We sell small gifts and gadgets online and want a robot-shaped Bluetooth speaker for desks and children's bedrooms. It should look like a friendly little astronaut robot, with eyes that pulse with the music. Buyers want one cheerful object that plays from a phone, a USB stick, a memory card or FM radio, and takes calls. They must be able to change source, pause and set the volume without the phone, finding each control by touch.

It travels alone by parcel. Rattles, loose parts and scratched faces come back to us as returns, so nothing may work loose in the post. Children will pick it up by whatever sticks out. It lives in dry rooms and needs no water rating. 

It should sell for about 25 dollars.

| Need | Target or limit |
|---|---|
| Yearly volume | 100,000 |
| Overall size | at most 115 mm wide, 90 mm deep, 135 mm high |
| Mass | at most 200 g |
| Loudspeaker rating | 5 W |
| Playing time | 4 h at moderate volume |
| Stability | stands on a 10° slope, facing any way |
| Controls | work at a press of 3.5 N; survive a 50 N push |
| Parcel drop | 1 m in its carton, no damage or rattle |
| USB stick | type A plug, 12 × 4.5 mm, supplied with up to 0.5 A |
| Memory card | microSD, 15 × 11 × 1 mm |
| Charging | standard USB-C lead, 5 V |
| Factory cost | at most 8 dollars |

**Design reasoning**

## What the brief asks of a small figure

Three demands pull against each other. Sound wants air volume, the look wants a big head, and a big head wants to topple.

- **Energy:** 4 h from a 0.8 Ah cell allows 0.8 / 4 = 0.2 A on average.
- **Drop:** I take 100 times gravity in the carton. A 40 g driver then pulls with 0.04 × 9.81 × 100 = 39 N.
- **Slope:** about two thirds of the mass sits near 79 mm and one third near 25 mm, so the centre of mass is near 61 mm. On 10° it moves 61 × tan 10° = 10.8 mm.

## The head is the loudspeaker box

The head is 93.5 mm wide and 77.5 mm deep, and 100.5 mm over the ears. It encloses about 0.25 litre. The body holds only about 0.07 litre, and the cell and board need that.

| Choice | Taken | Weighed | Why it loses |
|---|---|---|---|
| Driver | one, firing from the back of the head | front of the head | a grille would take the place of the face |
| | | underside of the body | a third of the air, and no room for the cell |
| | | two drivers | 40 g more takes 160 to 181 g to the 200 g limit or past it |
| Neck | fixed | turning | adds a bearing, flexing wires and an air leak for no asked use |
| Head split | front and back | top and bottom | the sunk face becomes an undercut, and the head cannot close round the neck |
| Eyes | windows in a moulded black mask | ink behind the visor | adds a printing step on a curved gloss part |
| Cell | flat pouch, 42 × 25 × 8 mm | 18650 | 65 mm long; the body is 58 mm wide inside |

The cost limit settles the fixed neck, the single driver and the moulded eyes.

## Keeping the air in and the rattles out

The 45 mm driver sits behind 91 holes of 2.2 mm. A 2 mm foam gasket is squeezed to 1.4 mm, a depth set by three screw bosses. A screwed clamp holds the driver, so a drop puts 39 / 3 = 13 N on each screw. The magnet points forward, which brings its weight towards the middle.

The head shells meet in a lip 0.85 mm thick that runs round both ears. They close on an oval neck, 43 × 33 mm, under a flange 2.1 mm wider all round. The oval stops the head turning. Eight crush ribs, 0.1 mm tight, press the floor up against the flange, and the head screws pull this tight before their bosses meet.

## Four keys through a sealed box

The keys lie on the head seam, so each shell carries half of every hole. Their gaps would leak air from the box. A fence therefore rises from the key board to within 0.05 mm of the crown. Round about 136 mm of wall that leaves 136 × 0.05 = 7 mm², or 20 mm² if mouldings stray by 0.1 mm, so the leak must be measured.

Each cap rides on an arm 2.4 × 1.0 mm, rooted 14 mm behind its centre. The stroke is 0.25 mm of gap and 0.25 mm of switch travel. Bending the arm takes about 0.25 N and the switch 1 N, so a key pressed at its middle works at about 1.25 N. The cap's rear edge is only 10.5 mm from the root. With a switch of 2.5 N, a press there would take at least (2.5 + 0.25) × 14 / 10.5 = 3.7 N, which is over the limit. Even a 1 N switch that is 0.5 N too stiff takes only (1 + 0.5 + 0.25) × 1.6 = 2.8 N there, where 1.6 in place of 14 / 10.5 allows for the arm bending along its length.

The switches end the stroke, so a hard push goes into the key board and the slotted webs that hold it. With 50 N on an outer key, one rear jaw takes about 35 N at its mouth. A jaw 6 mm deep would reach 35 × 13.2 / 9.4 mm³ = 49 MPa, which is about where ABS yields. The rear jaws are therefore 8 mm deep, which gives 49 × (6 / 8)² = 28 MPa and leaves about 0.4 mm to the driver clamp.

## A face built in layers

From outside come a smoked visor 1.2 mm thick, a black mask of 1.1 mm, the green lens, a light baffle and the LED board. The visor has no bosses, so nothing can sink on its gloss. The mask takes the two screws, and clear film joins visor and mask. Crush ribs on the lens cups stop the box's air from making them buzz.

## Power, sockets and wires

The main board lies level in the base, its top on the body seam. The sockets stand round its rear edge, and their openings are notches in the body's rim, which need no slides. Three base screws pass through the board into body posts and clamp it.

From one cell the amplifier gives at most 3.7² / (2 × 4) = 1.7 W, and about 1.5 W clean after losses. A step-up converter feeds the USB stick.

Wires rise through a 7.2 mm hole in the neck, wide enough for the key plug, which is 6.6 mm over its corners. A slit foam grommet then closes the hole. The driver's twisted pair keeps left and the other wires right, so that the pair runs beside the FM aerial only near the neck. Every lead ends in a plug.

## Pieces and how they are made

At 100,000 a year, injection moulding suits every plastic piece that we make: 11 moulds for 12 mouldings.

| Pieces | Material | Process | What it asks of the shape |
|---|---|---|---|
| Front and rear shells | ABS | injection moulding | everything draws along y; 0.6° draft |
| Body | ABS | injection moulding | inside narrows upward; two splits, two slides |
| Arms | ABS | injection moulding | symmetric, so one mould makes both |
| Base, key strip, driver clamp, baffle, mask | ABS | injection moulding | ribs and cored bosses |
| Visor, lens | PC | injection moulding | thin walls |
| Main, key and light boards | FR4 | etched, reflowed | flat outlines |
| Gasket, foot ring, cell pad, cushion, neck seal | foam | die cutting | flat |
| Dust cloth | fabric | die cutting | flat |

Driver, cell, switches, sockets, microphone and plugs are bought. So are 20 tapping screws of 2 mm, in two lengths.

## Building and opening it

1. Build the face into the front shell, the driver and keys into the rear shell, and the main board and microphone into the base.
2. Screw the arms into the body and slide in the cell with its foams.
3. Push the rear shell onto the neck, pass the plugs through and fit the grommet.
4. Plug in keys and lights, then close the head with four screws from behind.
5. Plug the body's leads into the main board, fit the base with three screws and stick on the foot ring.

For service, the foot ring peels off and the base opens to the cell. The cell is not glued to the body.

## Check against the brief

| Target | Verdict |
|---|---|
| 100,000 a year | met by moulded, etched and die-cut parts: at a minute a shot, the arm mould runs 3,333 h a year |
| Size | met: 100.5 × 77.5 × about 120 mm, within 115 × 90 × 135 mm |
| Mass, 200 g | open: the estimate, 160 to 181 g, may come within a tenth of the limit; to be weighed before release |
| 5 W rating | met by the driver; clean output is only about 1.5 W |
| 4 h playing | to be tested: it holds while the draw averages 0.2 A or less; full output at 0.5 A lasts 0.8 / 0.5 = 1.6 h |
| 10° slope | to be tested; the foot reaches 16.4 mm fore and aft against 10.8 mm |
| 3.5 N press | met by the sums: at most about 2.8 N at a cap's rear edge, nearer the arm's root, and about 1.25 N at its middle; the power lever is to be measured |
| 50 N push | to be tested; the rear jaws reach about 28 MPa, and ABS yields at about 49 MPa; switches and power lever carry the push themselves, and need a 50 N rating or a stop |
| 1 m drop | to be tested; the carton, and a film against scratches on the visor, are still to be drawn |
| Lifting by the arms | to be tested; one 2 mm screw holds each |
| Found by touch | to be tried; the keys' sunk marks are 0.25 mm deep |
| Phone, FM, calls, pulsing eyes | to be tested |
| USB stick | plug fits the 12.5 × 5.1 mm socket; 0.5 A is missed at full output, as the cell must then give at least 0.5 × 5 / 3.7 + 0.5 = 1.18 A through a 1 A supply: that and its fuse must grow, then be tested |
| microSD | card fits the 11.6 × 1.8 mm opening; reading it is to be tested |
| USB-C | plug fits, as the rim is flattened so that its grip comes home; charging is to be tested |
| 8 dollars | not costed, and to be priced before release; served by one driver, one arm mould, a fixed neck and unprinted eyes |

Two more electrical points stay open. The main chip's pin order must be confirmed from its data sheet before the board is released. The supply diode loses an estimated 0.5 W when the speaker charges, plays loudly and feeds a stick at once, so its temperature must be measured.

design.py (build123d, millimetres) builds the pieces and their assembly, and ends with product, the parts list, where each made piece names the folder of its shop programs. Its other words: bodies: what moves as one, the first standing still; joins: how the copies of a body hold; joints: a tree, each at 0 in the pose drawn; holds_by: the pair that keeps a setting, or hand, or load; followers: pushed along until they touch; cables: drawn only; order: each copy with the way it comes from, and how far; show: about six seconds of the product at work; limbs: a latch, tab or flap that bends as part of its piece; yearly: how many are made in a year; spec: the ratings, loads, sizes and flows of such a product. Part 1 of 2:

FILE: design.py
"""Robot-shaped Bluetooth speaker. The face looks to -y; the shells are built where they stand in the figure."""

import math
from functools import cache

from build123d import *


# Mouldings
WALL = 1.8
DRAFT = 0.6
SLOPE, AMPLE = math.tan(math.radians(DRAFT)), math.tan(math.radians(1.5))
PLAY = 0.15  # mouldings stray by 0.1
BOSS_D, PILOT_D, CLEAR_D, HEAD_ROOM_D, WELL_D = 4.6, 1.6, 2.2, 4.4, 6.8  # for 2 mm tapping screws
RIB, ROOT_R = 1.2, 0.6
LEAD = 0.4  # chamfer on what goes in first
CRUSH, CRUSH_W = 0.1, 0.6  # by which a crush rib is tight, and its width

# Head. A fullness is the handle length of a quarter curve: 0.55 gives an ellipse, more a fuller form.
HEAD_W, HEAD_D = 93.5, 77.5
HEAD_TOP, HEAD_BELLY, HEAD_BOTTOM = 119, 73, 38.5
HEAD_FULL, CROWN_FULL = 0.635, 0.665
EAR_Z, EAR_SPAN, EAR_D, EAR_DOME, EAR_EDGE, EAR_TAPER = 78, 100.5, 28.5, 0.7, 2.8, 7
EAR_Y = -1  # the ears stand a little in front of the seam
SEAM_GAP = 0.15  # a groove in the skin only: under it the lip seats in the rear shell
LIP_IN, LIP_T, LIP_H = 0.9, 0.85, 1.2
HEAD_SCREWS = [(hand * x, z) for x, z in ((33, 97), (30, 57)) for hand in (-1, 1)]
HEAD_BOSS_Y, HEAD_BOSS_GAP = -6, 0.1  # lip and neck are drawn tight before the bosses meet

# Visor: its edge is drawn on a plane and thrown onto the head from a point behind the middle.
VISOR_APEX, VISOR_PLANE = (0, 20, 81), -20
VISOR_EDGE = [(0, 133), (13.5, 131.5), (27.5, 126), (37.5, 118.5), (44, 108.5), (44.3, 99), (40, 89), (36.6, 79),
              (37.2, 69), (34.5, 60), (26, 53.8), (16.5, 57.3), (8, 62.7), (0, 65.2)]
VISOR_T, GLUE_T, MASK_T, MASK_GAP, FACE_T = 1.2, 0.05, 1.1, 0.1, 1.2
VISOR_FIT, FACE_SIZE = 0.993, 1.07  # the visor and the sunk face behind it, as shares of the edge
GATE_LAND_Z, MASK_LAND_Z = 51.15, 51.8  # a small flat under the cheeks of visor and mask, where the gate is cut off
MASK_DEPTH = VISOR_T + GLUE_T
RECESS = MASK_DEPTH + MASK_T + MASK_GAP
FACE_DEPTH = RECESS + FACE_T
EYE_X, EYE_Z, EYE_D, EYE_LINE, EYE_GAP = 21.3, 84.5, 16.2, 2.3, 1.5
EYES = [(-EYE_X, EYE_Z), (EYE_X, EYE_Z)]
VISOR_SCREWS = [(0, EYE_Z - 13.5), (0, EYE_Z + 13.5)]
MASK_BOSS_D = 4.2
EYE_BORE, EYE_TUBE_D = 17.6, 20.2
LENS_Y, LENS_T, LENS_WALL, BAFFLE_T = -23, 1.4, 1.2, 1.4
LENS_RIBS, LENS_GRIP, LENS_RAMP = 3, 1.5, 3  # crush ribs on each cup, their land and their lead-in
BAFFLE_Y = LENS_Y + LENS_T
LIGHT_Y, LIGHT_L, LIGHT_W, LIGHT_T = -15, 64, 20, 1.0  # light board
LIGHT_SCREWS = [(-7, EYE_Z), (7, EYE_Z)]

# Keys: place on the seam, height of the top, tilt of the top
KEYS = [(-16.3, 118.3, -13), (-5.5, 120.1, -3), (5.5, 120.1, 3), (16.3, 118.3, 13)]
KEY_D, KEY_PLAY, KEY_WALL, KEY_MARK = 7.2, 0.35, 1.0, 0.25
KEY_LEAN = 0.1  # the holes lie so far forward, since a pressed cap leans that way
KEY_GAP, PLUNGER_D = 0.25, 2.2  # the gap outlasts moulding and switch height, 0.1 each
TACT_W, TACT_H, TACT_BODY_H, TACT_BUTTON_D, TACT_TRAVEL = 6, 4.3, 3.5, 3.5, 0.25  # 6 x 6 tactile switch
BOARD_T = 1.2
KEY_BOARD_Z = 103.8  # its top
KEY_BOARD_W, KEY_BOARD_FRONT, KEY_BOARD_SHOULDER, KEY_BOARD_BACK = 49, -13.5, 15.5, 19.5
KEY_UNDERSIDE = KEY_BOARD_Z - BOARD_T
PLUNGER_Z = KEY_BOARD_Z + TACT_H + KEY_GAP
STRIP_Z = PLUNGER_Z + 0.2  # the skirts stay clear: the switch itself ends the stroke
FLEX_W, FLEX_T, FLEX_ROOT, SPINE_W, SPINE_T = 2.4, 1.0, 14, 4.4, 1.4
KEY_SCREWS = [(-11, FLEX_ROOT + SPINE_W / 2), (11, FLEX_ROOT + SPINE_W / 2)]
FENCE_X, FENCE_FRONT, FENCE_BACK, FENCE_R = 22.2, -8.1, 18.8, (2, 6)  # a wall round the keys, from board to crown
FENCE_GAP, DAM_Y = 0.05, -5.8  # under the crown, and where it steps down to the sunk face
FRONT_FORK_X, FRONT_FORK_Y, REAR_FORK_X, REAR_FORK_Y = 11, -9, 23, 1.5  # web and mouth
FRONT_JAW, REAR_JAW, FORK_LEAD = 6, 8, 0.8  # for 50 N on a key; the front jaws are short, and end above the light board

# Driver: 45 mm, on the ear line, firing backward. The head is its closed box
DRIVER_D, DRIVER_FLANGE, DRIVER_RIM, DRIVER_TRAY, MAGNET_D, MAGNET_T, POLE_PLATE, COIL_D = 45, 0.8, 2.5, 8, 32, 5, 2, 13.5
CONE_D, CONE_TRAVEL = 33, 1
SEAT_Y, SEAT_BORE, SEAT_T, SEAT_RIBS, CLOTH_T = 27.5, 42.4, 1.0, 6, 0.5
GASKET_BORE, GASKET_T, SQUEEZE = 39, 2, 0.3  # foam is drawn free, and squeezed by this share
DRIVER_Y = SEAT_Y - CLOTH_T - GASKET_T * (1 - SQUEEZE) - DRIVER_RIM - DRIVER_FLANGE  # back of the flange
CLAMP_D, CLAMP_R = 48, 26
NOTCH_W, NOTCH_DEEP = 3, 1.5  # in the flange, beside the tags
CLAMP_SCREWS = [(CLAMP_R * math.sin(math.radians(a)), EAR_Z + CLAMP_R * math.cos(math.radians(a))) for a in (60, 180, 300)]
GRILLE_HOLE, GRILLE_PITCH, GRILLE_RINGS = 2.2, 3.7, 5

# Body and base. Rows: height, half width, half depth.
NECK_Z, SEAM_Z, OVAL_FULL = 42.3, 8.5, 0.6
SEAM_A, SEAM_B, RIM, SHOULDER_R = 30.4, 24.7, 1.2, 1
BODY_ROWS = [(SEAM_Z, SEAM_A, SEAM_B), (16, 31.7, 25.2), (25, 31.6, 24.5), (34, 29.5, 22.6), (NECK_Z, 25, 19.6)]
SPIGOT, FLANGE, NECK_T = (21.5, 16.5), (23.6, 18.6), 2.2  # the neck is thick enough to feed the flanks
BODY_ROOM = [(SEAM_Z, SEAM_A - RIM, SEAM_B - RIM), (16, 29.1, 23), (25, 28.8, 22.1), (33, 27.6, 20.6), (NECK_Z - NECK_T, 24.2, 18.4)]
FLANGE_Z = NECK_Z + WALL  # it lies on the head's floor all round
DECK_Z = FLANGE_Z + NECK_T
NECK_RIBS = [(7, 16), (17, 11)]  # where the crush ribs of one quarter meet the spigot
NECK_HOLE, NECK_HOLE_D = (0, -10), 7.2  # the plugs pass it end on
CHEST_Z, CHEST_W, CHEST_H, CHEST_SUNK, CHEST_LINE, CHEST_LINE_DEEP = 26, 28.5, 24.5, 0.4, 0.5, 0.7
PINHOLE_D = 1
FOOT_T, FOOT, FOOT_HOLE = 1, (21.8, 16.4), (10.5, 8)
BASE_ROWS = [(FOOT_T / 2, 23, 17.5), (1.4, 26, 20.3), (4.2, 28.8, 23), (SEAM_Z, SEAM_A, SEAM_B)]
BASE_RIM, LEDGE_RIM, SEAM_GROOVE = 2.6, 1.6, 0.25
BASE_ROOM = [(2.4, 23, 17.6), (3.1, 25.2, 19.6), (5.2, 27.1, 21.4), (SEAM_Z, SEAM_A - BASE_RIM, SEAM_B - BASE_RIM)]
LEDGE_Y = 3  # the base has its lip in front of this, and a ledge for the board behind it
POSTS = [(-13, -11), (13, -11), (0, 5.2)]
BOARD_Z = SEAM_Z - BOARD_T
BOARD_SCREWS = [(-23.3, -2), (23.3, -2)]

# Arms
SHOULDER, SHOULDER_D, SHOULDER_H = (30.4, 0, 33), 22, 19.2
ARM_L, ARM_SPLAY, ELBOW_D, HAND_D = 12.7, 20, 15.2, 17
HAND = (SHOULDER[0] + ARM_L * math.sin(math.radians(ARM_SPLAY)), 0, SHOULDER[2] - ARM_L * math.cos(math.radians(ARM_SPLAY)))
ARM_POCKETS = [(31.5, 32.4, 7.6), (33.2, 26.5, 5.6), (HAND[0], HAND[2], 6.2)]  # x, z, radius
TONGUE_X, TONGUE_Z, TONGUE_W, TONGUE_T, ARM_SCREW_X = 22.5, 29.5, 6, 2, 25.3
ARM_PEG_D, WEB_T = 3.2, 0.9

# Ports in the rear wall: the angle at which each looks away from +y toward +x, its opening, how far its socket stands back
USB_A = dict(angle=0, w=15.1, h=6.7, back=0.4)  # USB 2.0 type A: plug 12 x 4.5, shell 13.1 x 5.7, lips 14.5 x 7.1
USB_C = dict(angle=-25, w=9.4, h=3.7, back=0.95)  # USB type C: shell 8.94 x 3.26
CARD = dict(angle=45, w=11.6, h=1.8, back=3.7)  # microSD: card 15 x 11 x 1
POWER = dict(angle=-60, w=5, h=3.5, back=4.6)  # slide switch
LAMP = dict(angle=15, w=1.4, h=1.2, back=3.6)  # charge light
USB_FLARE, USB_FLARE_L = 0.7, 0.8
CARD_GUIDES, CARD_ROOF = (-4.2, 4.2), 1.3  # ribs that lead the card down to the socket's mouth
PLUG_FLAT, PLUG_FLAT_W, PLUG_FLAT_H = 0.7, 14, 5.2  # lets the USB-C plug's grip come home, and a nail reach the card
NAIL_W, NAIL_H = 6, 4.2  # notch over the card
SLIDE_L, SLIDE_W, SLIDE_H, SLIDE_TRAVEL, SLIDE_LEVER = 8.6, 4.5, 4.4, 2, 4
SLIDE_PINS = [(-4.1, 1.5), (-2, 0.9), (0, 0.9), (2, 0.9), (4.1, 1.5)]  # place and hole

# JST connectors: place on the board, ways, pitch, housing length, width and height
CELL_PLUG = dict(at=(-11, 4.8), ways=2, pitch=2, size=(5.9, 4.5, 6))
DRIVER_PLUG = dict(at=(-6.2, -11.5), ways=2, pitch=1.5, size=(4.5, 3.5, 4.5))
HEAD_PLUG = dict(at=(3, -11.5), ways=5, pitch=1.5, size=(9, 3.5, 4.5))
MIC_PLUG = dict(at=(-8.2, -16.2), ways=2, pitch=1, size=(4, 2.9, 4.25))
KEY_PLUG = dict(at=(0, -10.8), ways=3, pitch=1.5, size=(6, 3.5, 4.5))  # under the key board
LIGHT_PLUG = dict(at=(0, -6), ways=2, pitch=1.5, size=(4.5, 3.5, 4.5))  # behind the light board
PLUG_PROUD = 1.6

# Cell, microphone and foam
CELL_L, CELL_W, CELL_T, CELL_BOARD, CELL_Y, CELL_Z = 42, 25, 8, 4, -3.6, 27.3
PAD_W, PAD_H, PAD_T, PAD_R, PAD_Z = 22, 14, 2, 1, 31
CUSHION_L, CUSHION_W, CUSHION_T = 26, 6, 6
BAY_W, BAY_Z, BAY_GATE, BAY_END = 24, 23.5, 18, 4.2  # rear wall, lower edge, way for the wires, end stops
BAY_FRONT = CELL_Y - CELL_T / 2 - SLOPE * (CELL_Z + CELL_W / 2 - BAY_Z)
BAY_Y = CELL_Y + CELL_T / 2 + PAD_T * (1 - SQUEEZE) + SLOPE * (PAD_Z - BAY_Z)
MIC_D, MIC_H, SLEEVE_D, SLEEVE_L, MIC_Y = 4, 1.5, 5.6, 2.8, -21.8
SEAL_D, SEAL_BORE, SEAL_T, SEAL_SEAT_D = 9.5, 3, 3, 8  # with the wires in its bore it is squeezed by 28%
SEAL_Z = DECK_Z - SEAL_T - 0.6

X, Y, Z = Vector(1, 0, 0), Vector(0, 1, 0), Vector(0, 0, 1)
FAR = 150


# ---------------------------------------------------------------- forms that several pieces share

def quarter(a, b, full):
    return [(0, b), (full * a, b), (a, full * b), (a, 0)]


def head_heights(depth):
    return (HEAD_TOP - depth - HEAD_BELLY, CROWN_FULL), (HEAD_BOTTOM + depth - HEAD_BELLY, HEAD_FULL)


def head_outline(depth):
    """The head's section on its seam, depth under the skin."""
    quarters = [quarter(hand * (HEAD_W / 2 - depth), high, full) for high, full in head_heights(depth) for hand in (-1, 1)]
    return Face(Wire([Edge.make_bezier(*[(x, 0, HEAD_BELLY + z) for x, z in points]) for points in quarters]))


@cache
def dome(depth, side):
    """Half of the head, depth under the skin, in four smooth patches: side -1 is the front, 1 the back."""
    half_w, half_d, patches = HEAD_W / 2 - depth, HEAD_D / 2 - depth, []
    for high, full in head_heights(depth):
        section = zip(quarter(high, side * half_d, HEAD_FULL), (HEAD_FULL, HEAD_FULL, full, full))
        net = [[(half_w * u, y * s, HEAD_BELLY + z * s) for u, s in quarter(1, 1, k)] for (z, y), k in section]
        patches += [Face.make_bezier_surface([[(hand * x, y, z) for x, y, z in row] for row in net]) for hand in (-1, 1)]
    return Solid(Shell([*patches, head_outline(depth)])).fix()


def skin_y(x, z, depth, side):
    """Where a line along y meets the head, depth under the skin."""
    return side * max(abs(point.Y) for point, _ in dome(depth, side).find_intersection_points(Axis((x + 0.01, 0, z), Y)))


def ear_profile(depth):
    """Half of an ear's section, depth under the skin: x from the middle of the head, y from the ear's axis."""
    tip, r = EAR_SPAN / 2 - depth, EAR_D / 2 - depth
    with BuildSketch() as profile:
        with BuildLine():
            RadiusArc((tip, 0), (tip - EAR_DOME, r), -(r * r + EAR_DOME**2) / (2 * EAR_DOME))
            Polyline((tip - EAR_DOME, r), (tip - 12, r + 11 * math.tan(math.radians(EAR_TAPER))), (tip - 12, 0), (tip, 0))
        make_face()
        fillet(profile.vertices().sort_by(Axis.Y)[-2], max(EAR_EDGE - depth, 0.6))
    return profile.sketch


@cache
def half_head(depth, side):
    """A dome with its share of both ears, cut off at the neck."""
    with BuildPart() as ears:
        revolve(Plane((0, EAR_Y, EAR_Z)) * ear_profile(depth), Axis((0, EAR_Y, EAR_Z), X))
        split(bisect_by=Plane.XZ, keep=Keep.TOP if side < 0 else Keep.BOTTOM)
        mirror(about=Plane.YZ)
    with BuildPart() as half:
        add(dome(depth, side))
        add(ears.part)
        add(roof(NECK_Z + depth, 1, 0), mode=Mode.SUBTRACT)
    return half.part


def roof(z, rise, other):
    """All between the level 'other' and a face at z that rises (1) or falls (-1) by the draft away from y = 0."""
    edge = z + rise * SLOPE * FAR / 2
    corners = [(-FAR / 2, edge), (0, z), (FAR / 2, edge), (FAR / 2, other), (-FAR / 2, other)]
    return Solid.extrude(Face(Wire.make_polygon([(-FAR / 2, y, h) for y, h in corners])), X * FAR)


@cache
def visor_cone(size):
    """The rays through the visor's edge, drawn at a share of its size."""
    apex, points = Vector(VISOR_APEX), VISOR_EDGE + [(-x, z) for x, z in VISOR_EDGE[-2:0:-1]]
    rays = [Vector(x * size, VISOR_PLANE - apex.Y, (z - apex.Z) * size) for x, z in points[8:] + points[:8]]
    return Solid.make_loft([Wire([Edge.make_spline([apex + ray * t for ray in rays], periodic=True)]) for t in (0.52, 1.6)], ruled=True)


def eye_arcs(width):
    """Both eyes: an upper and a lower arc each, with round ends."""
    r = (EYE_D - EYE_LINE) / 2
    start = math.degrees(math.asin((EYE_GAP + EYE_LINE) / 2 / r))
    with BuildSketch() as arcs:
        for eye in EYES:
            for turn in (0, 180):
                with BuildLine(mode=Mode.PRIVATE) as line:
                    CenterArc(eye, r, turn + start, 180 - 2 * start)
                SlotArc(line.edge(), width)
    return arcs.sketch


def seam_outline(depth, y):
    """The section on the seam with ears and floor, depth under the skin, moved to y."""
    with BuildSketch() as ears:
        add(ear_profile(depth))
        mirror(about=Plane.XZ)
        mirror(about=Plane.YZ)
    whole = head_outline(depth).fuse(*(across_y(0) * Pos(0, EAR_Z) * ears.sketch).faces()).clean()
    return whole.split(Plane.XY.offset(NECK_Z + depth)).face().moved(Pos(0, y, 0))


def lip_band(outer, inner, keys_w, lead=0.0):
    """The stepped joint of the head shells, between two depths. It runs round both ears, from the neck to the keys' fence."""
    end = LIP_H + SEAM_GAP
    with BuildPart() as band:
        extrude(seam_outline(outer, 0), end - lead, dir=Y)
        if lead:
            loft([seam_outline(outer, end - lead), seam_outline(outer + lead, end)], ruled=True)
        extrude(seam_outline(inner, 0), end, dir=Y, mode=Mode.SUBTRACT)
        for z, w in ((HEAD_TOP, keys_w), (NECK_Z, keys_w + 2.6)):
            with Locations((0, 0, z)):
                Box(w, 10, 30, mode=Mode.SUBTRACT)
    return band.part


def oval(z, a, b, grow=0.0):
    a, b = a + grow, b + grow
    turn = [quarter(a, b, OVAL_FULL), quarter(a, -b, OVAL_FULL)[::-1], quarter(-a, -b, OVAL_FULL), quarter(-a, b, OVAL_FULL)[::-1]]
    return Wire([Edge.make_bezier(*[(x, y, z) for x, y in points]) for points in turn])


def barrel(rows, grow=0.0):
    return Solid.make_loft([oval(*row, grow) for row in rows])


def oval_plate(z0, z1, a, b, grow=0.0):
    return Solid.extrude(Face(oval(z0, a, b, grow)), Z * (z1 - z0))


def boss(tip, way, d, length, slope=SLOPE):
    """A boss or a cored hole: d across at its tip, widening by the draft along way."""
    return Solid.make_cone(d / 2, d / 2 + slope * length, length, Plane(tip, z_dir=way))


def pilot(mouth, way, depth, d=PILOT_D):
    """A cored hole for a tapping screw."""
    return Solid.make_cone(d / 2, d / 2 - SLOPE * depth, depth, Plane(mouth, z_dir=way))


def rod(start, way, d, length):
    return Solid.make_cylinder(d / 2, length, Plane(start, z_dir=way))


def rib(tip, way, across, w, h, length):
    """A rib: w along 'across' by h at its tip, widening by the draft along way."""
    more = 2 * SLOPE * length
    root = Face.make_rect(w + more, h + more, Plane(Vector(tip) + way * length, across, -way))
    return Solid.extrude_taper(root, -way * length, DRAFT)


def led_in(solid, way, lead=LEAD):
    """A boss or rib with a chamfer round the end that looks along way."""
    return solid.chamfer(lead, None, solid.faces().sort_by(Axis((0, 0, 0), way))[-1].edges())


def funnel(mouth, way, d, lead=LEAD):
    """The chamfer at the mouth of a bore that runs along way."""
    return boss(Vector(mouth) + way * 2 * lead, -way, d - 2 * lead, 2 * lead, 1)


def across_y(y):
    """A sketch plane at y whose own x and y are the figure's x and z; extrude it with dir."""
    return Plane((0, y, 0), X, -Y)


def fork(x, mouth, end, jaw):
    """A web under the crown. Its slot runs from y = mouth to end, and closes like a wedge on the key board's edge."""
    side, low, high = math.copysign(1, end - mouth), KEY_UNDERSIDE, KEY_BOARD_Z
    foot, throat = low - jaw, mouth + side * FORK_LEAD
    with BuildPart() as part:
        add(rib((x, mouth, (foot + HEAD_TOP) / 2), Y * side, X, RIB, HEAD_TOP - foot, 30))
        with BuildSketch(Plane.YZ.offset(x)):
            Polygon((mouth, low - FORK_LEAD), (throat, low), (end, low), (end, high - CRUSH), (throat, high + CRUSH), (mouth, high + FORK_LEAD), align=None)
        extrude(amount=2, both=True, mode=Mode.SUBTRACT)
    return part.part


def fence_plan(inset=0.0):
    """The outline of the fence round the keys, on the key strip's parting."""
    with BuildSketch(Plane.XY.offset(STRIP_Z)) as plan:
        with Locations((0, (FENCE_FRONT + FENCE_BACK) / 2)):
            Rectangle(2 * (FENCE_X - inset), FENCE_BACK - FENCE_FRONT - 2 * inset)
        for end, radius in zip((0, -1), FENCE_R):
            fillet(plan.vertices().group_by(Axis.Y)[end], radius - inset)
    return plan.sketch


def head_openings(grow=0.0):
    """Key holes and neck hole, half of each in either shell."""
    keys = [rod((x, -KEY_LEAN, STRIP_Z), Z, KEY_D + 2 * (KEY_PLAY + grow), 14) for x, _, _ in KEYS]
    return [*keys, oval_plate(NECK_Z - 1, FLANGE_Z + 0.3, *SPIGOT, PLAY + grow)]


def port(socket, back=0.0):
    """The place on the base seam that looks out at the socket's angle; its own +y points outward."""
    out = Y.rotate(Axis.Z, -socket["angle"])
    seam = max((edge @ (k / 400) for edge in oval(SEAM_Z, SEAM_A, SEAM_B).edges() for k in range(400)), key=out.dot)
    return Location(seam - out * back, (0, 0, -socket["angle"]))


def port_notch(socket, w, inner, h):
    """A notch from the base seam up to h (or down, if negative), w wide at its end, from 'inner' out through the wall."""
    return rib((0, (inner + 3) / 2, h), -Z if h > 0 else Z, X, w, 3 - inner, abs(h)).moved(port(socket))


def rim_notches(grow=0.0):
    """The ports, the flats for charging plug and card, the nail notch and the pinhole's upper half: all open toward the base."""
    ports = [port_notch(socket, socket["w"] + 2 * grow, -2.2 - grow if socket is CARD else -4, socket["h"] + grow) for socket in (USB_A, USB_C, CARD, POWER, LAMP)]
    flats = [port_notch(socket, PLUG_FLAT_W + 2 * grow, -PLUG_FLAT - grow, PLUG_FLAT_H + grow) for socket in (USB_C, CARD)]
    nail = port_notch(CARD, NAIL_W + 2 * grow, -4, NAIL_H + grow)
    return [*ports, *flats, nail, rod((0, 3 - SEAM_B, SEAM_Z), -Y, PINHOLE_D + 2 * grow, 5)]


def usb_relief(grow=0.0):
    """The notch in the base's rim for the USB-A socket's lower lip."""
    return port_notch(USB_A, USB_A["w"] + 2 * grow, -4, -USB_FLARE - 0.2 - grow)


def arm_holes(hand, grow=0.0):
    """The slot for an arm's tongue and the hole for its peg."""
    w, h, inner = TONGUE_W + 0.4 + 2 * grow, TONGUE_T + 0.4 + 2 * grow, SEAM_A - 3.5 - grow
    slot = Solid.extrude(Face.make_rect(w, h, Plane((hand * inner, 0, TONGUE_Z), Y, X)), X * hand * 10)
    return [slot, rod((hand * inner, 0, HAND[2]), X * hand, ARM_PEG_D + 2 * (PLAY + grow), 10)]


def post_cores(grow=0.0):
    """The body's posts are cored from above, down to their pilot holes."""
    return [boss((x, y, SEAM_Z + 7), Z, 2.6 + 2 * grow, DECK_Z - SEAM_Z) for x, y in POSTS]


# ---------------------------------------------------------------- head

def make_front_shell():
    with BuildPart() as dams:  # a square step over each side of the keys' fence
        add([rib((hand * (FENCE_X - RIB / 2), DAM_Y, HEAD_TOP - 5), -Y, X, RIB + 0.4, 10, 2) for hand in (-1, 1)])
        add(dome(WALL - 0.5, -1), mode=Mode.INTERSECT)
        add(dome(FACE_DEPTH - FENCE_GAP, -1), mode=Mode.SUBTRACT)
    with BuildPart() as room:
        add(half_head(WALL, -1))
        add(visor_cone(FACE_SIZE).cut(dome(FACE_DEPTH, -1)), mode=Mode.SUBTRACT)  # the sunk face behind the visor
        add([boss((x, HEAD_BOSS_Y - HEAD_BOSS_GAP, z), -Y, BOSS_D, 24) for x, z in HEAD_SCREWS], mode=Mode.SUBTRACT)
        add([boss((x, LENS_Y, z), -Y, EYE_TUBE_D, 15) for x, z in EYES], mode=Mode.SUBTRACT)
        add([boss((x, BAFFLE_Y, z), -Y, MASK_BOSS_D + 2.8, 17) for x, z in VISOR_SCREWS], mode=Mode.SUBTRACT)
        add([fork(hand * FRONT_FORK_X, FRONT_FORK_Y, KEY_BOARD_FRONT - PLAY, FRONT_JAW) for hand in (-1, 1)], mode=Mode.SUBTRACT)
    with BuildPart() as shell:
        add(half_head(0, -1))
        add(visor_cone(1).cut(dome(RECESS, -1)), mode=Mode.SUBTRACT)
        add(room.part, mode=Mode.SUBTRACT)
        add(lip_band(LIP_IN, LIP_IN + LIP_T, 2 * (FENCE_X - RIB) - 1, LEAD))
        pilots = [pilot((x, HEAD_BOSS_Y, z), -Y, HEAD_BOSS_Y - skin_y(x, z, FACE_DEPTH, -1) - 0.8) for x, z in HEAD_SCREWS]
        eye_bores = [boss((x, LENS_Y + 0.5, z), -Y, EYE_BORE, 18) for x, z in EYES]
        cups = [boss((x, BAFFLE_Y - WALL, z), -Y, MASK_BOSS_D + 0.4, 18) for x, z in VISOR_SCREWS]  # for the mask's bosses
        screw_holes = [rod((x, BAFFLE_Y, z), -Y, CLEAR_D, 3) for x, z in VISOR_SCREWS]
        add([*head_openings(), *pilots, *eye_bores, *cups, *screw_holes], mode=Mode.SUBTRACT)
        add([funnel((x, LENS_Y, z), -Y, EYE_BORE) for x, z in EYES], mode=Mode.SUBTRACT)
        add(dams.part)
    return shell.part


def make_rear_shell():
    with BuildPart() as seat:  # a thin ring on which the driver's gasket seals
        add(boss((0, SEAT_Y, EAR_Z), Y, SEAT_BORE + 2 * SEAT_T, 12, 2 * SLOPE))
        add(boss((0, SEAT_Y, EAR_Z), Y, SEAT_BORE, 12, -2 * SLOPE), mode=Mode.SUBTRACT)
    with BuildPart() as guides:  # ribs that centre the driver and tie the clamp's bosses
        with Locations(across_y(DRIVER_Y + 0.3).location * Pos(0, EAR_Z)):
            with PolarLocations(DRIVER_D / 2 + 0.6, SEAT_RIBS, 90):
                add(rib((0, 0, 0), -Z, X, 2.6, SEAT_T, 14))
        add(boss((0, SEAT_Y + 0.3, EAR_Z), -Y, DRIVER_D + PLAY, SEAT_Y - DRIVER_Y, AMPLE), mode=Mode.SUBTRACT)
        add(funnel((0, DRIVER_Y + 0.3, EAR_Z), Y, DRIVER_D + 2 * PLAY, 0.6), mode=Mode.SUBTRACT)
    with BuildPart() as room:
        add(half_head(WALL, 1))
        add(seat.part, mode=Mode.SUBTRACT)
        add(guides.part, mode=Mode.SUBTRACT)
        add([boss((x, DRIVER_Y, z), Y, BOSS_D, 13) for x, z in CLAMP_SCREWS], mode=Mode.SUBTRACT)
        add([fork(hand * REAR_FORK_X, REAR_FORK_Y, KEY_BOARD_SHOULDER, REAR_JAW) for hand in (-1, 1)], mode=Mode.SUBTRACT)
    with BuildPart() as shell:
        add(half_head(0, 1))
        add(room.part, mode=Mode.SUBTRACT)
        split(bisect_by=across_y(SEAM_GAP), keep=Keep.BOTTOM)
        add(lip_band(LIP_IN - PLAY, WALL + 0.4, 2 * (FENCE_X - RIB) - 3), mode=Mode.SUBTRACT)
        add(head_openings(), mode=Mode.SUBTRACT)
        for x, z in HEAD_SCREWS:  # screw wells
            well = boss((x, HEAD_BOSS_Y, z), Y, WELL_D, 40)
            add([well.intersect(dome(WALL / 2, 1)).solid(), boss((x, HEAD_BOSS_Y, z), Y, WELL_D, -HEAD_BOSS_Y)])
            fillet([edge for edge in shell.edges(Select.NEW) if (edge @ 0.5).Y > 5 and edge.is_closed], ROOT_R)
            add([boss((x, HEAD_BOSS_Y + WALL, z), Y, HEAD_ROOM_D, 40), rod((x, HEAD_BOSS_Y, z), Y, CLEAR_D, 3)], mode=Mode.SUBTRACT)
        add([pilot((x, DRIVER_Y, z), Y, skin_y(x, z, WALL - 0.4, 1) - DRIVER_Y) for x, z in CLAMP_SCREWS], mode=Mode.SUBTRACT)
        with Locations(across_y(HEAD_D / 2 + 0.5).location * Pos(0, EAR_Z)):  # grille
            for ring in range(GRILLE_RINGS + 1):
                with PolarLocations(ring * GRILLE_PITCH, 6 * ring or 1):
                    add(boss((0, 0, 0), Z, GRILLE_HOLE, 9), mode=Mode.SUBTRACT)
    return shell.part


def face_plate(depth, land):
    """What lies within the visor's edge, from a depth under the skin inward."""
    with BuildPart() as plate:
        add(dome(depth, -1))
        add(visor_cone(VISOR_FIT), mode=Mode.INTERSECT)
        split(bisect_by=Plane.XY.offset(land))
    return plate.part


def make_visor():
    """One unbroken smoked window of even thickness, with nothing behind it that could sink."""
    with BuildPart() as visor:
        add(face_plate(0, GATE_LAND_Z))
        add(dome(VISOR_T, -1), mode=Mode.SUBTRACT)
    return visor.part


def make_eye_mask():
    """The black backing of the visor: it has the eyes' arcs as windows, and carries the bosses."""
    back, tip = MASK_DEPTH + MASK_T, BAFFLE_Y - WALL
    with BuildPart() as hollow:
        add(dome(back, -1))
        add([led_in(boss((x, tip, z), -Y, MASK_BOSS_D, 17), Y) for x, z in VISOR_SCREWS], mode=Mode.SUBTRACT)
    with BuildPart() as mask:
        add(face_plate(MASK_DEPTH, MASK_LAND_Z))
        add(hollow.part, mode=Mode.SUBTRACT)
        add([pilot((x, tip, z), -Y, tip - skin_y(x, z, back + 0.3, -1)) for x, z in VISOR_SCREWS], mode=Mode.SUBTRACT)
        extrude(across_y(LENS_Y) * eye_arcs(EYE_LINE + PLAY), 20, dir=-Y, mode=Mode.SUBTRACT)
    return mask.part


def make_eye_lens():
    """Two diffusing cups on a bridge. Their ends back the eyes' centres, and low arcs on them fill the mask's windows."""
    deep, outer = 16, EYE_BORE - 2 * PLAY - 32 * SLOPE
    with BuildPart() as hollow:
        add([boss((x, LENS_Y - deep, z), Y, outer - 2 * LENS_WALL, deep + LENS_T) for x, z in EYES])
        add(dome(RECESS + LENS_WALL, -1), mode=Mode.INTERSECT)
    with BuildPart() as arcs:
        extrude(across_y(LENS_Y) * eye_arcs(EYE_LINE - 2 * PLAY), deep, dir=-Y)
        add(dome(MASK_DEPTH + MASK_GAP, -1), mode=Mode.INTERSECT)
    with BuildPart() as crush_rib:  # it wedges the cup in its bore, so that the air in the head cannot make the lens buzz
        with BuildSketch(Plane.XZ):
            Polygon((-3 * PLAY, 0), (CRUSH + SLOPE * LENS_GRIP, 0), (CRUSH, LENS_GRIP), (-3 * PLAY, LENS_GRIP + LENS_RAMP), align=None)
        extrude(amount=CRUSH_W / 2, both=True)
    with BuildPart() as lens:
        add([boss((x, LENS_Y - deep, z), Y, outer, deep) for x, z in EYES])
        add(dome(RECESS, -1), mode=Mode.INTERSECT)
        add(arcs.part)
        with Locations(*[across_y(LENS_Y).location * Pos(x, z) for x, z in EYES]):
            with PolarLocations(EYE_BORE / 2, LENS_RIBS, 90):
                add(crush_rib.part)
        with BuildSketch(across_y(LENS_Y)):
            with Locations(*EYES):
                Circle(EYE_TUBE_D / 2)
            with Locations((0, EYE_Z)):
                Rectangle(2 * EYE_X, 6)
        extrude(amount=LENS_T, dir=Y)
        add(hollow.part, mode=Mode.SUBTRACT)
    return lens.part


def make_light_baffle():
    """Two black wells between light board and lens; its plate keeps the lens in."""
    deep = LIGHT_Y - BAFFLE_Y
    with BuildPart() as baffle:
        with BuildSketch(across_y(BAFFLE_Y)) as plate:
            with Locations((0, EYE_Z)):
                Rectangle(2 * EYE_X, 9)
                SlotCenterToCenter(VISOR_SCREWS[1][1] - VISOR_SCREWS[0][1], BOSS_D + 2.8, rotation=90)
            fillet([v for v in plate.vertices() if abs(v.X) < 5 and abs(v.Y - EYE_Z) < 5], 2)
        extrude(amount=BAFFLE_T, dir=Y)
        add([boss((x, LIGHT_Y, z), -Y, EYE_TUBE_D - 0.2, deep) for x, z in EYES])
        add([boss((x, LIGHT_Y, z), -Y, BOSS_D, deep) for x, z in LIGHT_SCREWS])
        add([boss((x, LIGHT_Y, z), -Y, EYE_BORE, deep) for x, z in EYES], mode=Mode.SUBTRACT)
        add([pilot((x, LIGHT_Y, z), -Y, deep) for x, z in LIGHT_SCREWS], mode=Mode.SUBTRACT)
        add([rod((x, BAFFLE_Y, z), Y, CLEAR_D, deep) for x, z in VISOR_SCREWS], mode=Mode.SUBTRACT)
    return baffle.part


def make_light_board():
    with BuildPart() as board:
        with BuildSketch():
            SlotOverall(LIGHT_L, LIGHT_W)
            with Locations(*[(x, z - EYE_Z) for x, z in LIGHT_SCREWS]):
                Circle(CLEAR_D / 2, mode=Mode.SUBTRACT)
        extrude(amount=LIGHT_T)
    return board.part


def key_mark(number):
    """The relief by which a finger tells the keys apart: mode, quieter, play, louder."""
    with BuildSketch() as mark:
        if number == 0:
            Circle(1.7)
            Circle(0.8, mode=Mode.SUBTRACT)
        elif number == 2:
            RegularPolygon(1.9, 3)
        else:
            Rectangle(3.8, 1)
            if number == 3:
                Rectangle(1, 3.8)
    return mark.sketch


def make_key_strip():
    """Four hollow caps, each on a thin arm from one spine, inside a fence that shuts their gaps off from the driver's box."""
    with BuildPart() as crown:  # what the fence stands under
        add(dome(WALL + FENCE_GAP, -1))
        split(bisect_by=across_y(DAM_Y + FENCE_GAP), keep=Keep.BOTTOM)
        add([dome(FACE_DEPTH + FENCE_GAP, -1), dome(WALL + FENCE_GAP, 1)])
    with BuildPart() as strip:
        for reach in (HEAD_TOP - STRIP_Z, KEY_BOARD_Z - STRIP_Z):  # the fence
            extrude(fence_plan(), reach, taper=DRAFT)
            extrude(fence_plan(RIB), reach, taper=-DRAFT, mode=Mode.SUBTRACT)
        add(crown.part, mode=Mode.INTERSECT)
        with BuildSketch(Plane.XY.offset(STRIP_Z)):  # arms and spine
            with Locations(*[(x, (FLEX_ROOT + 1) / 2) for x, _, _ in KEYS]):
                Rectangle(FLEX_W, FLEX_ROOT + 1)
        extrude(amount=FLEX_T)
        with BuildSketch(Plane.XY.offset(STRIP_Z)):
            with Locations((0, FLEX_ROOT + SPINE_W / 2)):
                Rectangle(2 * KEYS[-1][0] + FLEX_W, SPINE_W)
        extrude(amount=SPINE_T)
        add([boss((x, y, KEY_BOARD_Z), Z, SPINE_W - 0.2, STRIP_Z - KEY_BOARD_Z) for x, y in KEY_SCREWS])
        add([pilot((x, y, KEY_BOARD_Z), Z, 8) for x, y in KEY_SCREWS], mode=Mode.SUBTRACT)
        for number, (x, top, tilt) in enumerate(KEYS):
            face = Plane(Location((x, 0, top), (0, tilt, 0)))
            with BuildPart(mode=Mode.PRIVATE) as cap:
                add(boss((x, 0, top + 1), -Z, KEY_D - 0.08, top + 1 - STRIP_Z))
                split(bisect_by=face, keep=Keep.BOTTOM)
                fillet(cap.faces().sort_by(Axis.Z)[-1].edges(), 0.35)
                extrude(face * key_mark(number), -KEY_MARK, mode=Mode.SUBTRACT)
            add(cap.part)
            ceiling = top - 1.7
            add(boss((x, 0, ceiling), -Z, KEY_D - 2 * KEY_WALL, ceiling - STRIP_Z), mode=Mode.SUBTRACT)
            add(boss((x, 0, PLUNGER_Z), Z, PLUNGER_D, ceiling - PLUNGER_Z))
    return strip.part


def make_key_board():
    half, neck = KEY_BOARD_W / 2, REAR_FORK_X - RIB / 2 - 0.4
    side = [(half, KEY_BOARD_FRONT), (half, KEY_BOARD_SHOULDER), (neck, KEY_BOARD_SHOULDER), (neck, KEY_BOARD_BACK)]
    with BuildPart() as board:
        with BuildSketch() as outline:
            Polygon(*side, *[(-x, y) for x, y in side[::-1]], align=None)
            fillet(outline.vertices(), 0.5)
            with Locations(*KEY_SCREWS):
                Circle(CLEAR_D / 2, mode=Mode.SUBTRACT)
        extrude(amount=BOARD_T)
    return board.part


def make_driver_clamp():
    with BuildPart() as clamp:
        with BuildSketch():
            Circle(CLAMP_D / 2)
            with PolarLocations(CLAMP_R - 1.5, 3, 90):
                SlotCenterToCenter(3, 6)
            Circle(DRIVER_D / 2 - 1.5, mode=Mode.SUBTRACT)
            with PolarLocations(CLAMP_R, 3, 90):
                Circle(CLEAR_D / 2, mode=Mode.SUBTRACT)
        extrude(amount=WALL)
        with Locations((0, (DRIVER_D - NOTCH_DEEP) / 2, 0)):  # a key for the driver's notch
            Box(NOTCH_W - PLAY, NOTCH_DEEP - 2 * PLAY, DRIVER_FLANGE - 0.1, align=(Align.CENTER, Align.CENTER, Align.MAX))
    return clamp.part


def make_dust_cloth():
    with BuildPart() as cloth:
        with BuildSketch():
            Circle(DRIVER_D / 2)
        extrude(amount=CLOTH_T)
    return cloth.part


def make_driver_gasket():
    with BuildPart() as gasket:
        with BuildSketch():
            Circle(DRIVER_D / 2)
            Circle(GASKET_BORE / 2, mode=Mode.SUBTRACT)
        extrude(amount=GASKET_T)
    return gasket.part


# ---------------------------------------------------------------- body, arms and base

def cell_bay():
    """The cell's pocket: a rear wall, two front guides with a way for the wires between them, and a stop at either end."""
    high, end, reach = DECK_Z - BAY_Z, CELL_L / 2 + 0.5, SEAM_A - 1 - BAY_GATE / 2
    walls = [rib((0, BAY_Y + RIB / 2, BAY_Z), Z, X, BAY_W, RIB, high)]
    for hand in (-1, 1):
        walls.append(rib((hand * (BAY_GATE + reach) / 2, BAY_FRONT - RIB / 2, BAY_Z), Z, X, reach, RIB, high))
        walls.append(rib((hand * (end + RIB / 2), BAY_FRONT + (BAY_END - RIB) / 2, BAY_Z + 1), Z, X, RIB, BAY_END + RIB / 2, high))
    return [led_in(wall, -Z) for wall in walls]


def neck_ribs():
    """Eight crush ribs with ramps. They press the head's floor up against the flange, and bear on its edge all round the oval."""
    ribs = []
    for x, y in NECK_RIBS:
        with BuildPart() as ring:
            add(barrel([(z, *(half + out for half in SPIGOT)) for z, out in ((NECK_Z - 0.4, 2.5), (NECK_Z + SLOPE * y + CRUSH, 1.3))]))
            add(oval_plate(NECK_Z, FLANGE_Z + 1, *SPIGOT, PLAY + CRUSH))
            with Locations((-x, 0, NECK_Z), (x, 0, NECK_Z)):
                Box(CRUSH_W, FAR, 10, mode=Mode.INTERSECT)
        ribs += ring.part.solids()
    return ribs


def card_guide(x):
    """A rib on the wall beside the nail notch: its sloping foot roofs the way from the slot to the socket."""
    mouth, wall, high = 0.1 - CARD["back"], -RIM, 30
    with BuildPart() as guide:
        add(rib((x, (mouth + wall) / 2, CARD_ROOF), Z, X, 1, wall - mouth, high).moved(Pos(0, SLOPE * 2, 0)))
        split(bisect_by=Plane((x, mouth, CARD_ROOF), X, (0, CARD_ROOF - CARD["h"] - 0.2, wall - mouth)))
    return guide.part.moved(port(CARD))


def make_body():
    with BuildPart() as room:
        add(barrel(BODY_ROOM))
        add(barrel([(NECK_Z - NECK_T, *SPIGOT), (FLANGE_Z, *(half - 0.15 for half in SPIGOT))], -NECK_T))
        add([boss((x, y, SEAM_Z), Z, BOSS_D + 0.1, DECK_Z - SEAM_Z) for x, y in POSTS], mode=Mode.SUBTRACT)
        add(boss((*NECK_HOLE, SEAL_Z - RIB), Z, SEAL_SEAT_D + 2 * RIB, DECK_Z - SEAL_Z), mode=Mode.SUBTRACT)  # a cup for the neck seal
        add([*cell_bay(), *(card_guide(x) for x in CARD_GUIDES)], mode=Mode.SUBTRACT)
        for hand in (-1, 1):  # bosses for the arms, tied to the wall
            add(boss((hand * ARM_SCREW_X, 0, TONGUE_Z + TONGUE_T / 2), Z, BOSS_D, 12), mode=Mode.SUBTRACT)
            add(rib((hand * (ARM_SCREW_X + 2.5), 0, TONGUE_Z + TONGUE_T / 2), Z, X, 5, BOSS_D - 0.6, 12), mode=Mode.SUBTRACT)
    with BuildPart() as chest:  # a sunk panel with a line round it
        for inset, deep, mode in ((0, CHEST_LINE_DEEP, Mode.ADD), (CHEST_LINE, CHEST_SUNK, Mode.SUBTRACT)):
            with BuildSketch(across_y(0)) as panel:
                with Locations((0, CHEST_Z)):
                    Ellipse(CHEST_W / 2 - inset, CHEST_H / 2 - inset)
            plug, under = extrude(panel.sketch, 30, dir=-Y, mode=Mode.PRIVATE), barrel(BODY_ROWS, -deep)
            add(plug.intersect(under) if inset else plug.cut(under), mode=mode)
    with BuildPart() as flange:
        add(barrel([(FLANGE_Z, *(half - LEAD for half in FLANGE)), (FLANGE_Z + 1.5 * LEAD, *FLANGE)]))
        add(oval_plate(FLANGE_Z + 1.5 * LEAD, DECK_Z, *FLANGE))
        add(roof(FLANGE_Z, 1, 0), mode=Mode.SUBTRACT)
    with BuildPart() as body:
        add(barrel(BODY_ROWS))
        fillet(body.faces().sort_by(Axis.Z)[-1].edges(), SHOULDER_R)
        add(roof(NECK_Z - PLAY / 3, -1, FAR), mode=Mode.SUBTRACT)
        add(chest.part, mode=Mode.SUBTRACT)
        add([oval_plate(NECK_Z - 1, DECK_Z, *SPIGOT), flange.part])  # the neck: oval, so that the head cannot turn
        add(neck_ribs())
        add(room.part, mode=Mode.SUBTRACT)
        add([rod((*NECK_HOLE, SEAL_Z), -Z, NECK_HOLE_D, RIB), boss((*NECK_HOLE, SEAL_Z), Z, SEAL_SEAT_D, DECK_Z - SEAL_Z)], mode=Mode.SUBTRACT)
        add(funnel((*NECK_HOLE, DECK_Z), -Z, SEAL_SEAT_D, 0.6), mode=Mode.SUBTRACT)
        add([*post_cores(), *(pilot((x, y, SEAM_Z), Z, 8) for x, y in POSTS)], mode=Mode.SUBTRACT)
        for hand in (-1, 1):
            add([*arm_holes(hand), pilot((hand * ARM_SCREW_X, 0, TONGUE_Z + TONGUE_T / 2), Z, 7)], mode=Mode.SUBTRACT)
        add(rim_notches(), mode=Mode.SUBTRACT)
    return body.part

def make_arm():
    """A shoulder ball and a rounded forearm, hollow toward the body. Turned half round, it is the other arm too."""
    # It meets the body in a crease, since a blend would end in a feather edge
    rs, hs, re, rh = SHOULDER_D / 2, SHOULDER_H / 2, ELBOW_D / 2, HAND_D / 2
    elbow = hs * math.sqrt(1 - (re / rs) ** 2)
    ball = (math.pi - math.asin(re / rs)) / 2
    flare = math.asin(rh / math.hypot(re, ARM_L - elbow)) - math.atan2(re, ARM_L - elbow)
    wrist = (rh * math.cos(flare), -ARM_L + rh * math.sin(flare))
    up = Z.rotate(Axis.Y, -ARM_SPLAY)
    with BuildPart() as hollow:
        for x, z, r in ARM_POCKETS:
            with BuildSketch(Plane.XY.offset(z)):
                with BuildLine():
                    RadiusArc((x + r, 0), (x, r), -r)
                    Polyline((x, r), (x - 14, r + 14 * 2 * SLOPE), (x - 14, 0), (x + r, 0))
                make_face()
            revolve(axis=Axis((0, 0, z), X))
        for w, h in ((WEB_T, 50), (20, WEB_T)):  # crossed webs carry tongue and peg up to the body
            add(rib((TONGUE_X - 3, 0, HAND[2]), X, Y, w, h, 24), mode=Mode.SUBTRACT)
        add(barrel(BODY_ROWS, PLAY))
        add(led_in(rib((TONGUE_X, 0, TONGUE_Z), X, Y, TONGUE_W - 0.06, TONGUE_T - 0.06, 19), -X), mode=Mode.SUBTRACT)
        add(led_in(boss((SEAM_A - 2, 0, HAND[2]), X, ARM_PEG_D - 0.05, 14), -X), mode=Mode.SUBTRACT)
    with BuildPart() as arm:
        with BuildSketch(Plane(SHOULDER, Y.cross(up), -Y)) as profile:
            with BuildLine():
                Bezier((re, -elbow), (rs * math.tan(ball), hs), (0, hs), weights=(1, math.cos(ball), 1))  # an arc of an ellipse
                Line((re, -elbow), wrist)
                ThreePointArc(wrist, (rh, -ARM_L), (0, -ARM_L - rh))
                Line((0, -ARM_L - rh), (0, hs))
            make_face()
            fillet(profile.vertices().sort_by_distance((re, -elbow, 0))[0], 0.8)
        revolve(axis=Axis(SHOULDER, up))
        add(hollow.part, mode=Mode.SUBTRACT)
        add(rod((ARM_SCREW_X, 0, TONGUE_Z - 2), Z, CLEAR_D, 4), mode=Mode.SUBTRACT)
    return arm.part


def make_base():
    cradle_l, cradle_top = SLEEVE_L + 2, SEAM_Z + SLEEVE_D / 2
    with BuildPart() as room:
        add(barrel(BASE_ROOM))
        with BuildPart(mode=Mode.PRIVATE) as ledge:
            add(oval_plate(BOARD_Z, SEAM_Z, SEAM_A, SEAM_B, -LEDGE_RIM))
            split(bisect_by=across_y(LEDGE_Y), keep=Keep.BOTTOM)
        add(ledge.part)
        add([boss((x, y, BOARD_Z), -Z, WELL_D, 6) for x, y in POSTS], mode=Mode.SUBTRACT)
        add([boss((x, y, BOARD_Z), -Z, BOSS_D, 6) for x, y in BOARD_SCREWS], mode=Mode.SUBTRACT)
    with BuildPart() as lip:
        add(oval_plate(SEAM_Z, SEAM_Z + LIP_H - LEAD, SEAM_A, SEAM_B, -RIM - PLAY))
        add(barrel([(SEAM_Z + LIP_H - LEAD + up, SEAM_A - up, SEAM_B - up) for up in (0, LEAD)], -RIM - PLAY))
        add(oval_plate(SEAM_Z, SEAM_Z + LIP_H, SEAM_A, SEAM_B, -BASE_RIM + 0.03), mode=Mode.SUBTRACT)
        split(bisect_by=across_y(LEDGE_Y - 0.5), keep=Keep.TOP)
    with BuildPart() as base:
        add(barrel(BASE_ROWS))
        add(oval_plate(SEAM_Z - SEAM_GROOVE, SEAM_Z, SEAM_A, SEAM_B, 1).cut(oval_plate(0, SEAM_Z, SEAM_A, SEAM_B, -0.3)), mode=Mode.SUBTRACT)
        add(room.part, mode=Mode.SUBTRACT)
        add(lip.part)
        cradle = rib((0, MIC_Y + SLEEVE_L / 2, cradle_top), -Z, X, SLEEVE_D + 2, cradle_l, cradle_top - 2)  # holds the microphone
        add(cradle.intersect(barrel(BASE_ROWS, -0.8).fuse(oval_plate(SEAM_Z, cradle_top, SEAM_A, SEAM_B, -1))).solid())
        add(rib((0, MIC_Y + SLEEVE_L / 2, SEAM_Z - SLEEVE_D / 2 - 1.5), Z, X, SLEEVE_D - 0.35, SLEEVE_L - 0.1, 9), mode=Mode.SUBTRACT)
        add(rib((0, MIC_Y + SLEEVE_L / 2, SEAM_Z - SLEEVE_D / 2), -Z, X, RIB, SLEEVE_L + 0.4, 2))  # stops it level with the pinhole
        add(rib((0, MIC_Y + SLEEVE_L, SEAM_Z - 1), Z, X, 3, 3, 6), mode=Mode.SUBTRACT)  # for its leads
        with BuildSketch(across_y(MIC_Y + 0.5)):  # the pinhole's lower half, and the way on to the microphone
            with Locations((0, SEAM_Z + 2)):
                SlotCenterToCenter(4, PINHOLE_D, rotation=90)
        extrude(amount=5, dir=-Y, mode=Mode.SUBTRACT)
        add([usb_relief(), *(port_notch(socket, PLUG_FLAT_W, -PLUG_FLAT, -4) for socket in (USB_C, CARD))], mode=Mode.SUBTRACT)
        add(oval_plate(0, FOOT_T, *FOOT, 0.2).cut(oval_plate(0, FOOT_T, *FOOT_HOLE, -0.2)), mode=Mode.SUBTRACT)
        for x, y in POSTS:
            add([boss((x, y, BOARD_Z - WALL), -Z, HEAD_ROOM_D, 6), rod((x, y, BOARD_Z), -Z, CLEAR_D, 3)], mode=Mode.SUBTRACT)
        add([pilot((x, y, BOARD_Z), -Z, 5.4) for x, y in BOARD_SCREWS], mode=Mode.SUBTRACT)
    return base.part


def main_board_outline():
    """Inside the base's lip in front, on its ledge behind, with a notch for the microphone."""
    with BuildSketch() as outline:
        add(Face(oval(0, SEAM_A, SEAM_B, -LEDGE_RIM - 0.2)))
        with Locations((0, LEDGE_Y + 0.3 - FAR / 2)):
            Rectangle(FAR, FAR, mode=Mode.SUBTRACT)
        add(Face(oval(0, SEAM_A, SEAM_B, -BASE_RIM - 0.4)))
        with Locations((0, MIC_Y)):
            RectangleRounded(SLEEVE_D + 3, 2 * (SLEEVE_L + 1.5), 0.5, mode=Mode.SUBTRACT)
    return outline.sketch


def make_main_board():
    with BuildPart() as board:
        extrude(main_board_outline(), BOARD_T, dir=Z)
        add([rod((x, y, 0), Z, CLEAR_D, BOARD_T) for x, y in POSTS + BOARD_SCREWS], mode=Mode.SUBTRACT)
        switch = port(POWER, POWER["back"])
        add([rod((switch * Pos(x, 0, -SEAM_Z)).position, Z, d, BOARD_T) for x, d in SLIDE_PINS], mode=Mode.SUBTRACT)
    return board.part


def make_foot_ring():
    with BuildPart() as ring:
        with BuildSketch():
            add(Face(oval(0, *FOOT)))
            add(Face(oval(0, *FOOT_HOLE)), mode=Mode.SUBTRACT)
        extrude(amount=FOOT_T, dir=Z)
    return ring.part


def make_cell_pad():
    with BuildPart() as pad:
        with BuildSketch():
            RectangleRounded(PAD_W, PAD_H, PAD_R)
        extrude(amount=PAD_T)
    return pad.part


def make_cell_cushion():
    """A foam block under the cell: the main board's chips press it up, so that it is the pocket's floor."""
    with BuildPart() as cushion:
        with BuildSketch():
            RectangleRounded(CUSHION_L, CUSHION_W, PAD_R)
        extrude(amount=CUSHION_T)
    return cushion.part


def make_neck_seal():
    """A slit foam grommet, squeezed into the deck's cup: it grips the wires and shuts the hole that their plugs have passed."""
    with BuildPart() as seal:
        with BuildSketch():
            Circle(SEAL_D / 2)
            Circle(SEAL_BORE / 2, mode=Mode.SUBTRACT)
        extrude(amount=SEAL_T)
    return seal.part


# ---------------------------------------------------------------- bought parts
# Sockets and headers are drawn without their solder legs, and the bare boards without the holes for legs and wires

def turned(points):
    """A round part from its half section (radius, z)."""
    with BuildPart() as part:
        with BuildSketch(Plane.XZ):
            Polygon(*points, align=None)
        revolve(axis=Axis.Z)
    return part.part


def make_screw(length):
    with BuildPart() as screw:
        add(turned([(0, -length), (0.2, -length), (1, 1.6 - length), (1, 0), (1.9, 0), (1.9, 0.95), (1.3, 1.65), (0, 1.65)]))
        with Locations((0, 0, 1.65)):
            Box(2, 0.5, 2, mode=Mode.SUBTRACT)
            Box(0.5, 2, 2, mode=Mode.SUBTRACT)
    return screw.part


def make_driver_frame():
    """Pressed basket and front pole plate. The flange's back lies on z = 0 and the sound goes to +z."""
    rim, floor, back = DRIVER_D / 2, -DRIVER_TRAY, -DRIVER_TRAY - 2 * POLE_PLATE - MAGNET_T
    plate, gap = MAGNET_D / 2 - 1, COIL_D / 2 + 0.2
    with BuildPart() as frame:
        add(turned([(gap, floor + 0.8), (rim - 6.3, floor + 0.8), (rim - 2.5, DRIVER_FLANGE), (rim, DRIVER_FLANGE), (rim, 0), (rim - 2, 0),
                    (rim - 5.8, floor), (plate, floor), (plate, floor - POLE_PLATE), (gap, floor - POLE_PLATE)]))
        with PolarLocations(rim - 4, 4, 45):
            with Locations((0, 0, floor / 2)):
                Box(8, 15, DRIVER_TRAY / 2, mode=Mode.SUBTRACT)  # windows behind the cone
        with Locations((0, -rim, 0)):
            Box(NOTCH_W, 2 * NOTCH_DEEP, 2 * DRIVER_FLANGE, mode=Mode.SUBTRACT)
        with Locations((0, 1 - rim + 4.2, floor - 0.5)):
            Box(10, 3, 1)  # terminal strip
        with Locations((-3, 4 - rim, floor - 1.25), (3, 4 - rim, floor - 1.25)):
            Box(2.4, 3, 0.5)
    return frame.part


def make_driver_magnet():
    """Ferrite ring, back plate and pole."""  # plate and pole are steel
    front = -DRIVER_TRAY - POLE_PLATE
    rear, pole = front - MAGNET_T, COIL_D / 2 - 0.7
    return turned([(0, -DRIVER_TRAY), (pole, -DRIVER_TRAY), (pole, rear), (9, rear), (9, front), (MAGNET_D / 2, front), (MAGNET_D / 2, rear),
                   (MAGNET_D / 2 - 1, rear), (MAGNET_D / 2 - 1, rear - POLE_PLATE), (0, rear - POLE_PLATE)])


def make_driver_surround():
    """The rim on the flange, and the rubber roll that carries the cone."""
    rim, inner, z = DRIVER_D / 2, CONE_D / 2 + 0.05, DRIVER_FLANGE
    with BuildPart() as surround:
        with BuildSketch(Plane.XZ):
            with BuildLine():
                Polyline((rim - 2, z), (rim, z), (rim, z + DRIVER_RIM), (rim - 2, z + DRIVER_RIM), (rim - 2, z + 0.5))
                ThreePointArc((rim - 2, z + 0.5), ((rim - 2 + inner) / 2, z + 1.8), (inner, z + 0.5))
                Line((inner, z + 0.5), (inner, z - 0.1))
                ThreePointArc((inner, z - 0.1), ((rim - 2 + inner) / 2, z + 1.3), (rim - 2, z))
            make_face()
        revolve(axis=Axis.Z)
    return surround.part


def make_driver_cone():
    """Cone, dust cap and voice coil."""  # without spider and coil leads
    edge, coil, neck, low = CONE_D / 2, COIL_D / 2, -4.5, -DRIVER_TRAY - POLE_PLATE - 1.5
    with BuildPart() as cone:
        with BuildSketch(Plane.XZ):
            with BuildLine():
                Polyline((coil - 0.5, neck + 0.3), (coil - 0.5, low), (coil, low), (coil, neck), (edge, 0.7), (edge, 1.2), (coil, neck + 0.6))
                RadiusArc((coil, neck + 0.6), (0, neck + 3), -11)
                Line((0, neck + 3), (0, neck + 2.6))
                RadiusArc((0, neck + 2.6), (coil - 0.5, neck + 0.3), 10.6)
            make_face()
        revolve(axis=Axis.Z)
    return cone.part


def make_cell():
    """Pouch cell, its length along x; the protection board lies under tape at -x."""
    with BuildPart() as cell:
        with Locations((CELL_BOARD / 2, 0, 0)):
            Box(CELL_L - CELL_BOARD, CELL_T, CELL_W)
        fillet(cell.edges().filter_by(Axis.X), 2.4)
        with Locations((CELL_BOARD / 2 - CELL_L / 2, 0, 0)):
            Box(CELL_BOARD, CELL_T - 1.6, CELL_W - 2)
    return cell.part


def make_tact_body():
    with BuildPart() as body:
        Box(TACT_W, TACT_W, TACT_BODY_H, align=(Align.CENTER, Align.CENTER, Align.MIN))
        with Locations((0, 0, TACT_BODY_H + 0.1)):
            with GridLocations(4.56, 4.56, 2, 2):
                Cylinder(0.42, 0.2)
        with Locations((0, 0, 0.15)):
            with GridLocations(4.5, 7.5, 2, 2):
                Box(0.7, 1.5, 0.3)
        with Locations((0, 0, TACT_BODY_H)):
            Cylinder(TACT_BUTTON_D / 2 + PLAY, 2.6, mode=Mode.SUBTRACT)
    return body.part


def make_tact_button():
    with BuildPart() as button:
        with BuildSketch(Plane.XY.offset(TACT_H)):
            Circle(TACT_BUTTON_D / 2)
        extrude(amount=TACT_BODY_H - 0.8 - TACT_H)
    return button.part


def make_slide_body():
    """Right-angle slide switch; its pins stand on the x axis and its lever points to +y."""
    with BuildPart() as body:
        Box(SLIDE_L, SLIDE_W, SLIDE_H, align=(Align.CENTER, Align.CENTER, Align.MIN))
        with Locations((0, SLIDE_W / 2, SLIDE_H / 2)):
            Box(2 + SLIDE_TRAVEL + 0.2, 2, 1.7, mode=Mode.SUBTRACT)
        with Locations(*[(x, 0, -1.2) for x, _ in SLIDE_PINS]):
            Box(0.4, 0.6, 2.4)
    return body.part


def make_slide_lever():
    with BuildPart() as lever:
        with Locations((-SLIDE_TRAVEL / 2, SLIDE_W / 2 - 0.95, SLIDE_H / 2)):
            Box(2, SLIDE_LEVER + 0.95, 1.5, align=(Align.CENTER, Align.MIN, Align.CENTER))
    return lever.part


def make_socket(w, h, deep, radius, tongue_w, tongue_t, tongue_z):
    """A steel shell with a tongue. Its mouth lies on y = 0 and looks to +y."""
    with BuildPart() as socket:
        with BuildSketch(across_y(0)):
            with Locations((0, h / 2)):
                RectangleRounded(w, h, radius)
        extrude(amount=deep, dir=-Y)
        with BuildSketch(across_y(0)):
            with Locations((0, h / 2)):
                RectangleRounded(w - 0.6, h - 0.6, radius - 0.25)
        extrude(amount=min(deep - 0.7, 8.9), dir=-Y, mode=Mode.SUBTRACT)
        with Locations((0, -deep / 2 - 0.3, tongue_z)):
            Box(tongue_w, deep - 0.6, tongue_t)
    return socket.part


def make_usb_socket():
    """USB type A, with flared lips round its mouth."""
    w, h, r = 13.1, 5.7, 0.6
    with BuildPart() as socket:
        add(make_socket(w, h, 13.5, r, 11.1, 1.8, 4.1))
        for wall, mode in ((0, Mode.ADD), (0.3, Mode.SUBTRACT)):
            for y, out in ((-USB_FLARE_L, -wall), (0, USB_FLARE - wall)):
                with BuildSketch(across_y(y)):
                    with Locations((0, h / 2)):
                        RectangleRounded(w + 2 * out, h + 2 * out, r + out)
            loft(mode=mode)
    return socket.part


def make_card_socket():
    with BuildPart() as socket:
        Box(12, 11.4, 1.45, align=(Align.CENTER, Align.MAX, Align.MIN))
        with Locations((0, 0, 0.3)):
            Box(11.2, 10.8, 1, align=(Align.CENTER, Align.MAX, Align.MIN), mode=Mode.SUBTRACT)
        chamfer(socket.faces().sort_by(Axis.Y)[-1].inner_wires()[0].edges().sort_by(Axis.Z)[:3], 0.25)
    return socket.part


def make_header(plug):
    """JST top-entry header, with the slot that keys its plug."""
    length, width, high = plug["size"]
    with BuildPart() as header:
        Box(length, width, high, align=(Align.CENTER, Align.CENTER, Align.MIN))
        with Locations((0, 0, 1.5)):
            Box(length - 1, width - 1, high, align=(Align.CENTER, Align.CENTER, Align.MIN), mode=Mode.SUBTRACT)
            with Locations((0, -width / 2, 0)):
                Box(1.6, 1.2, high, align=(Align.CENTER, Align.CENTER, Align.MIN), mode=Mode.SUBTRACT)
    return header.part


def make_plug(plug):
    length, width, high = plug["size"]
    with BuildPart() as housing:
        with Locations((0, 0, 1.5)):
            Box(length - 1, width - 1, high - 1.5, align=(Align.CENTER, Align.CENTER, Align.MIN))
            with Locations((0, 0.5 - width / 2, 0)):
                Box(1.4, 0.8, high - 1.5, align=(Align.CENTER, Align.CENTER, Align.MIN))
        with Locations((0, 0, high)):
            Box(length, width - 0.8, PLUG_PROUD, align=(Align.CENTER, Align.CENTER, Align.MIN))
    return housing.part
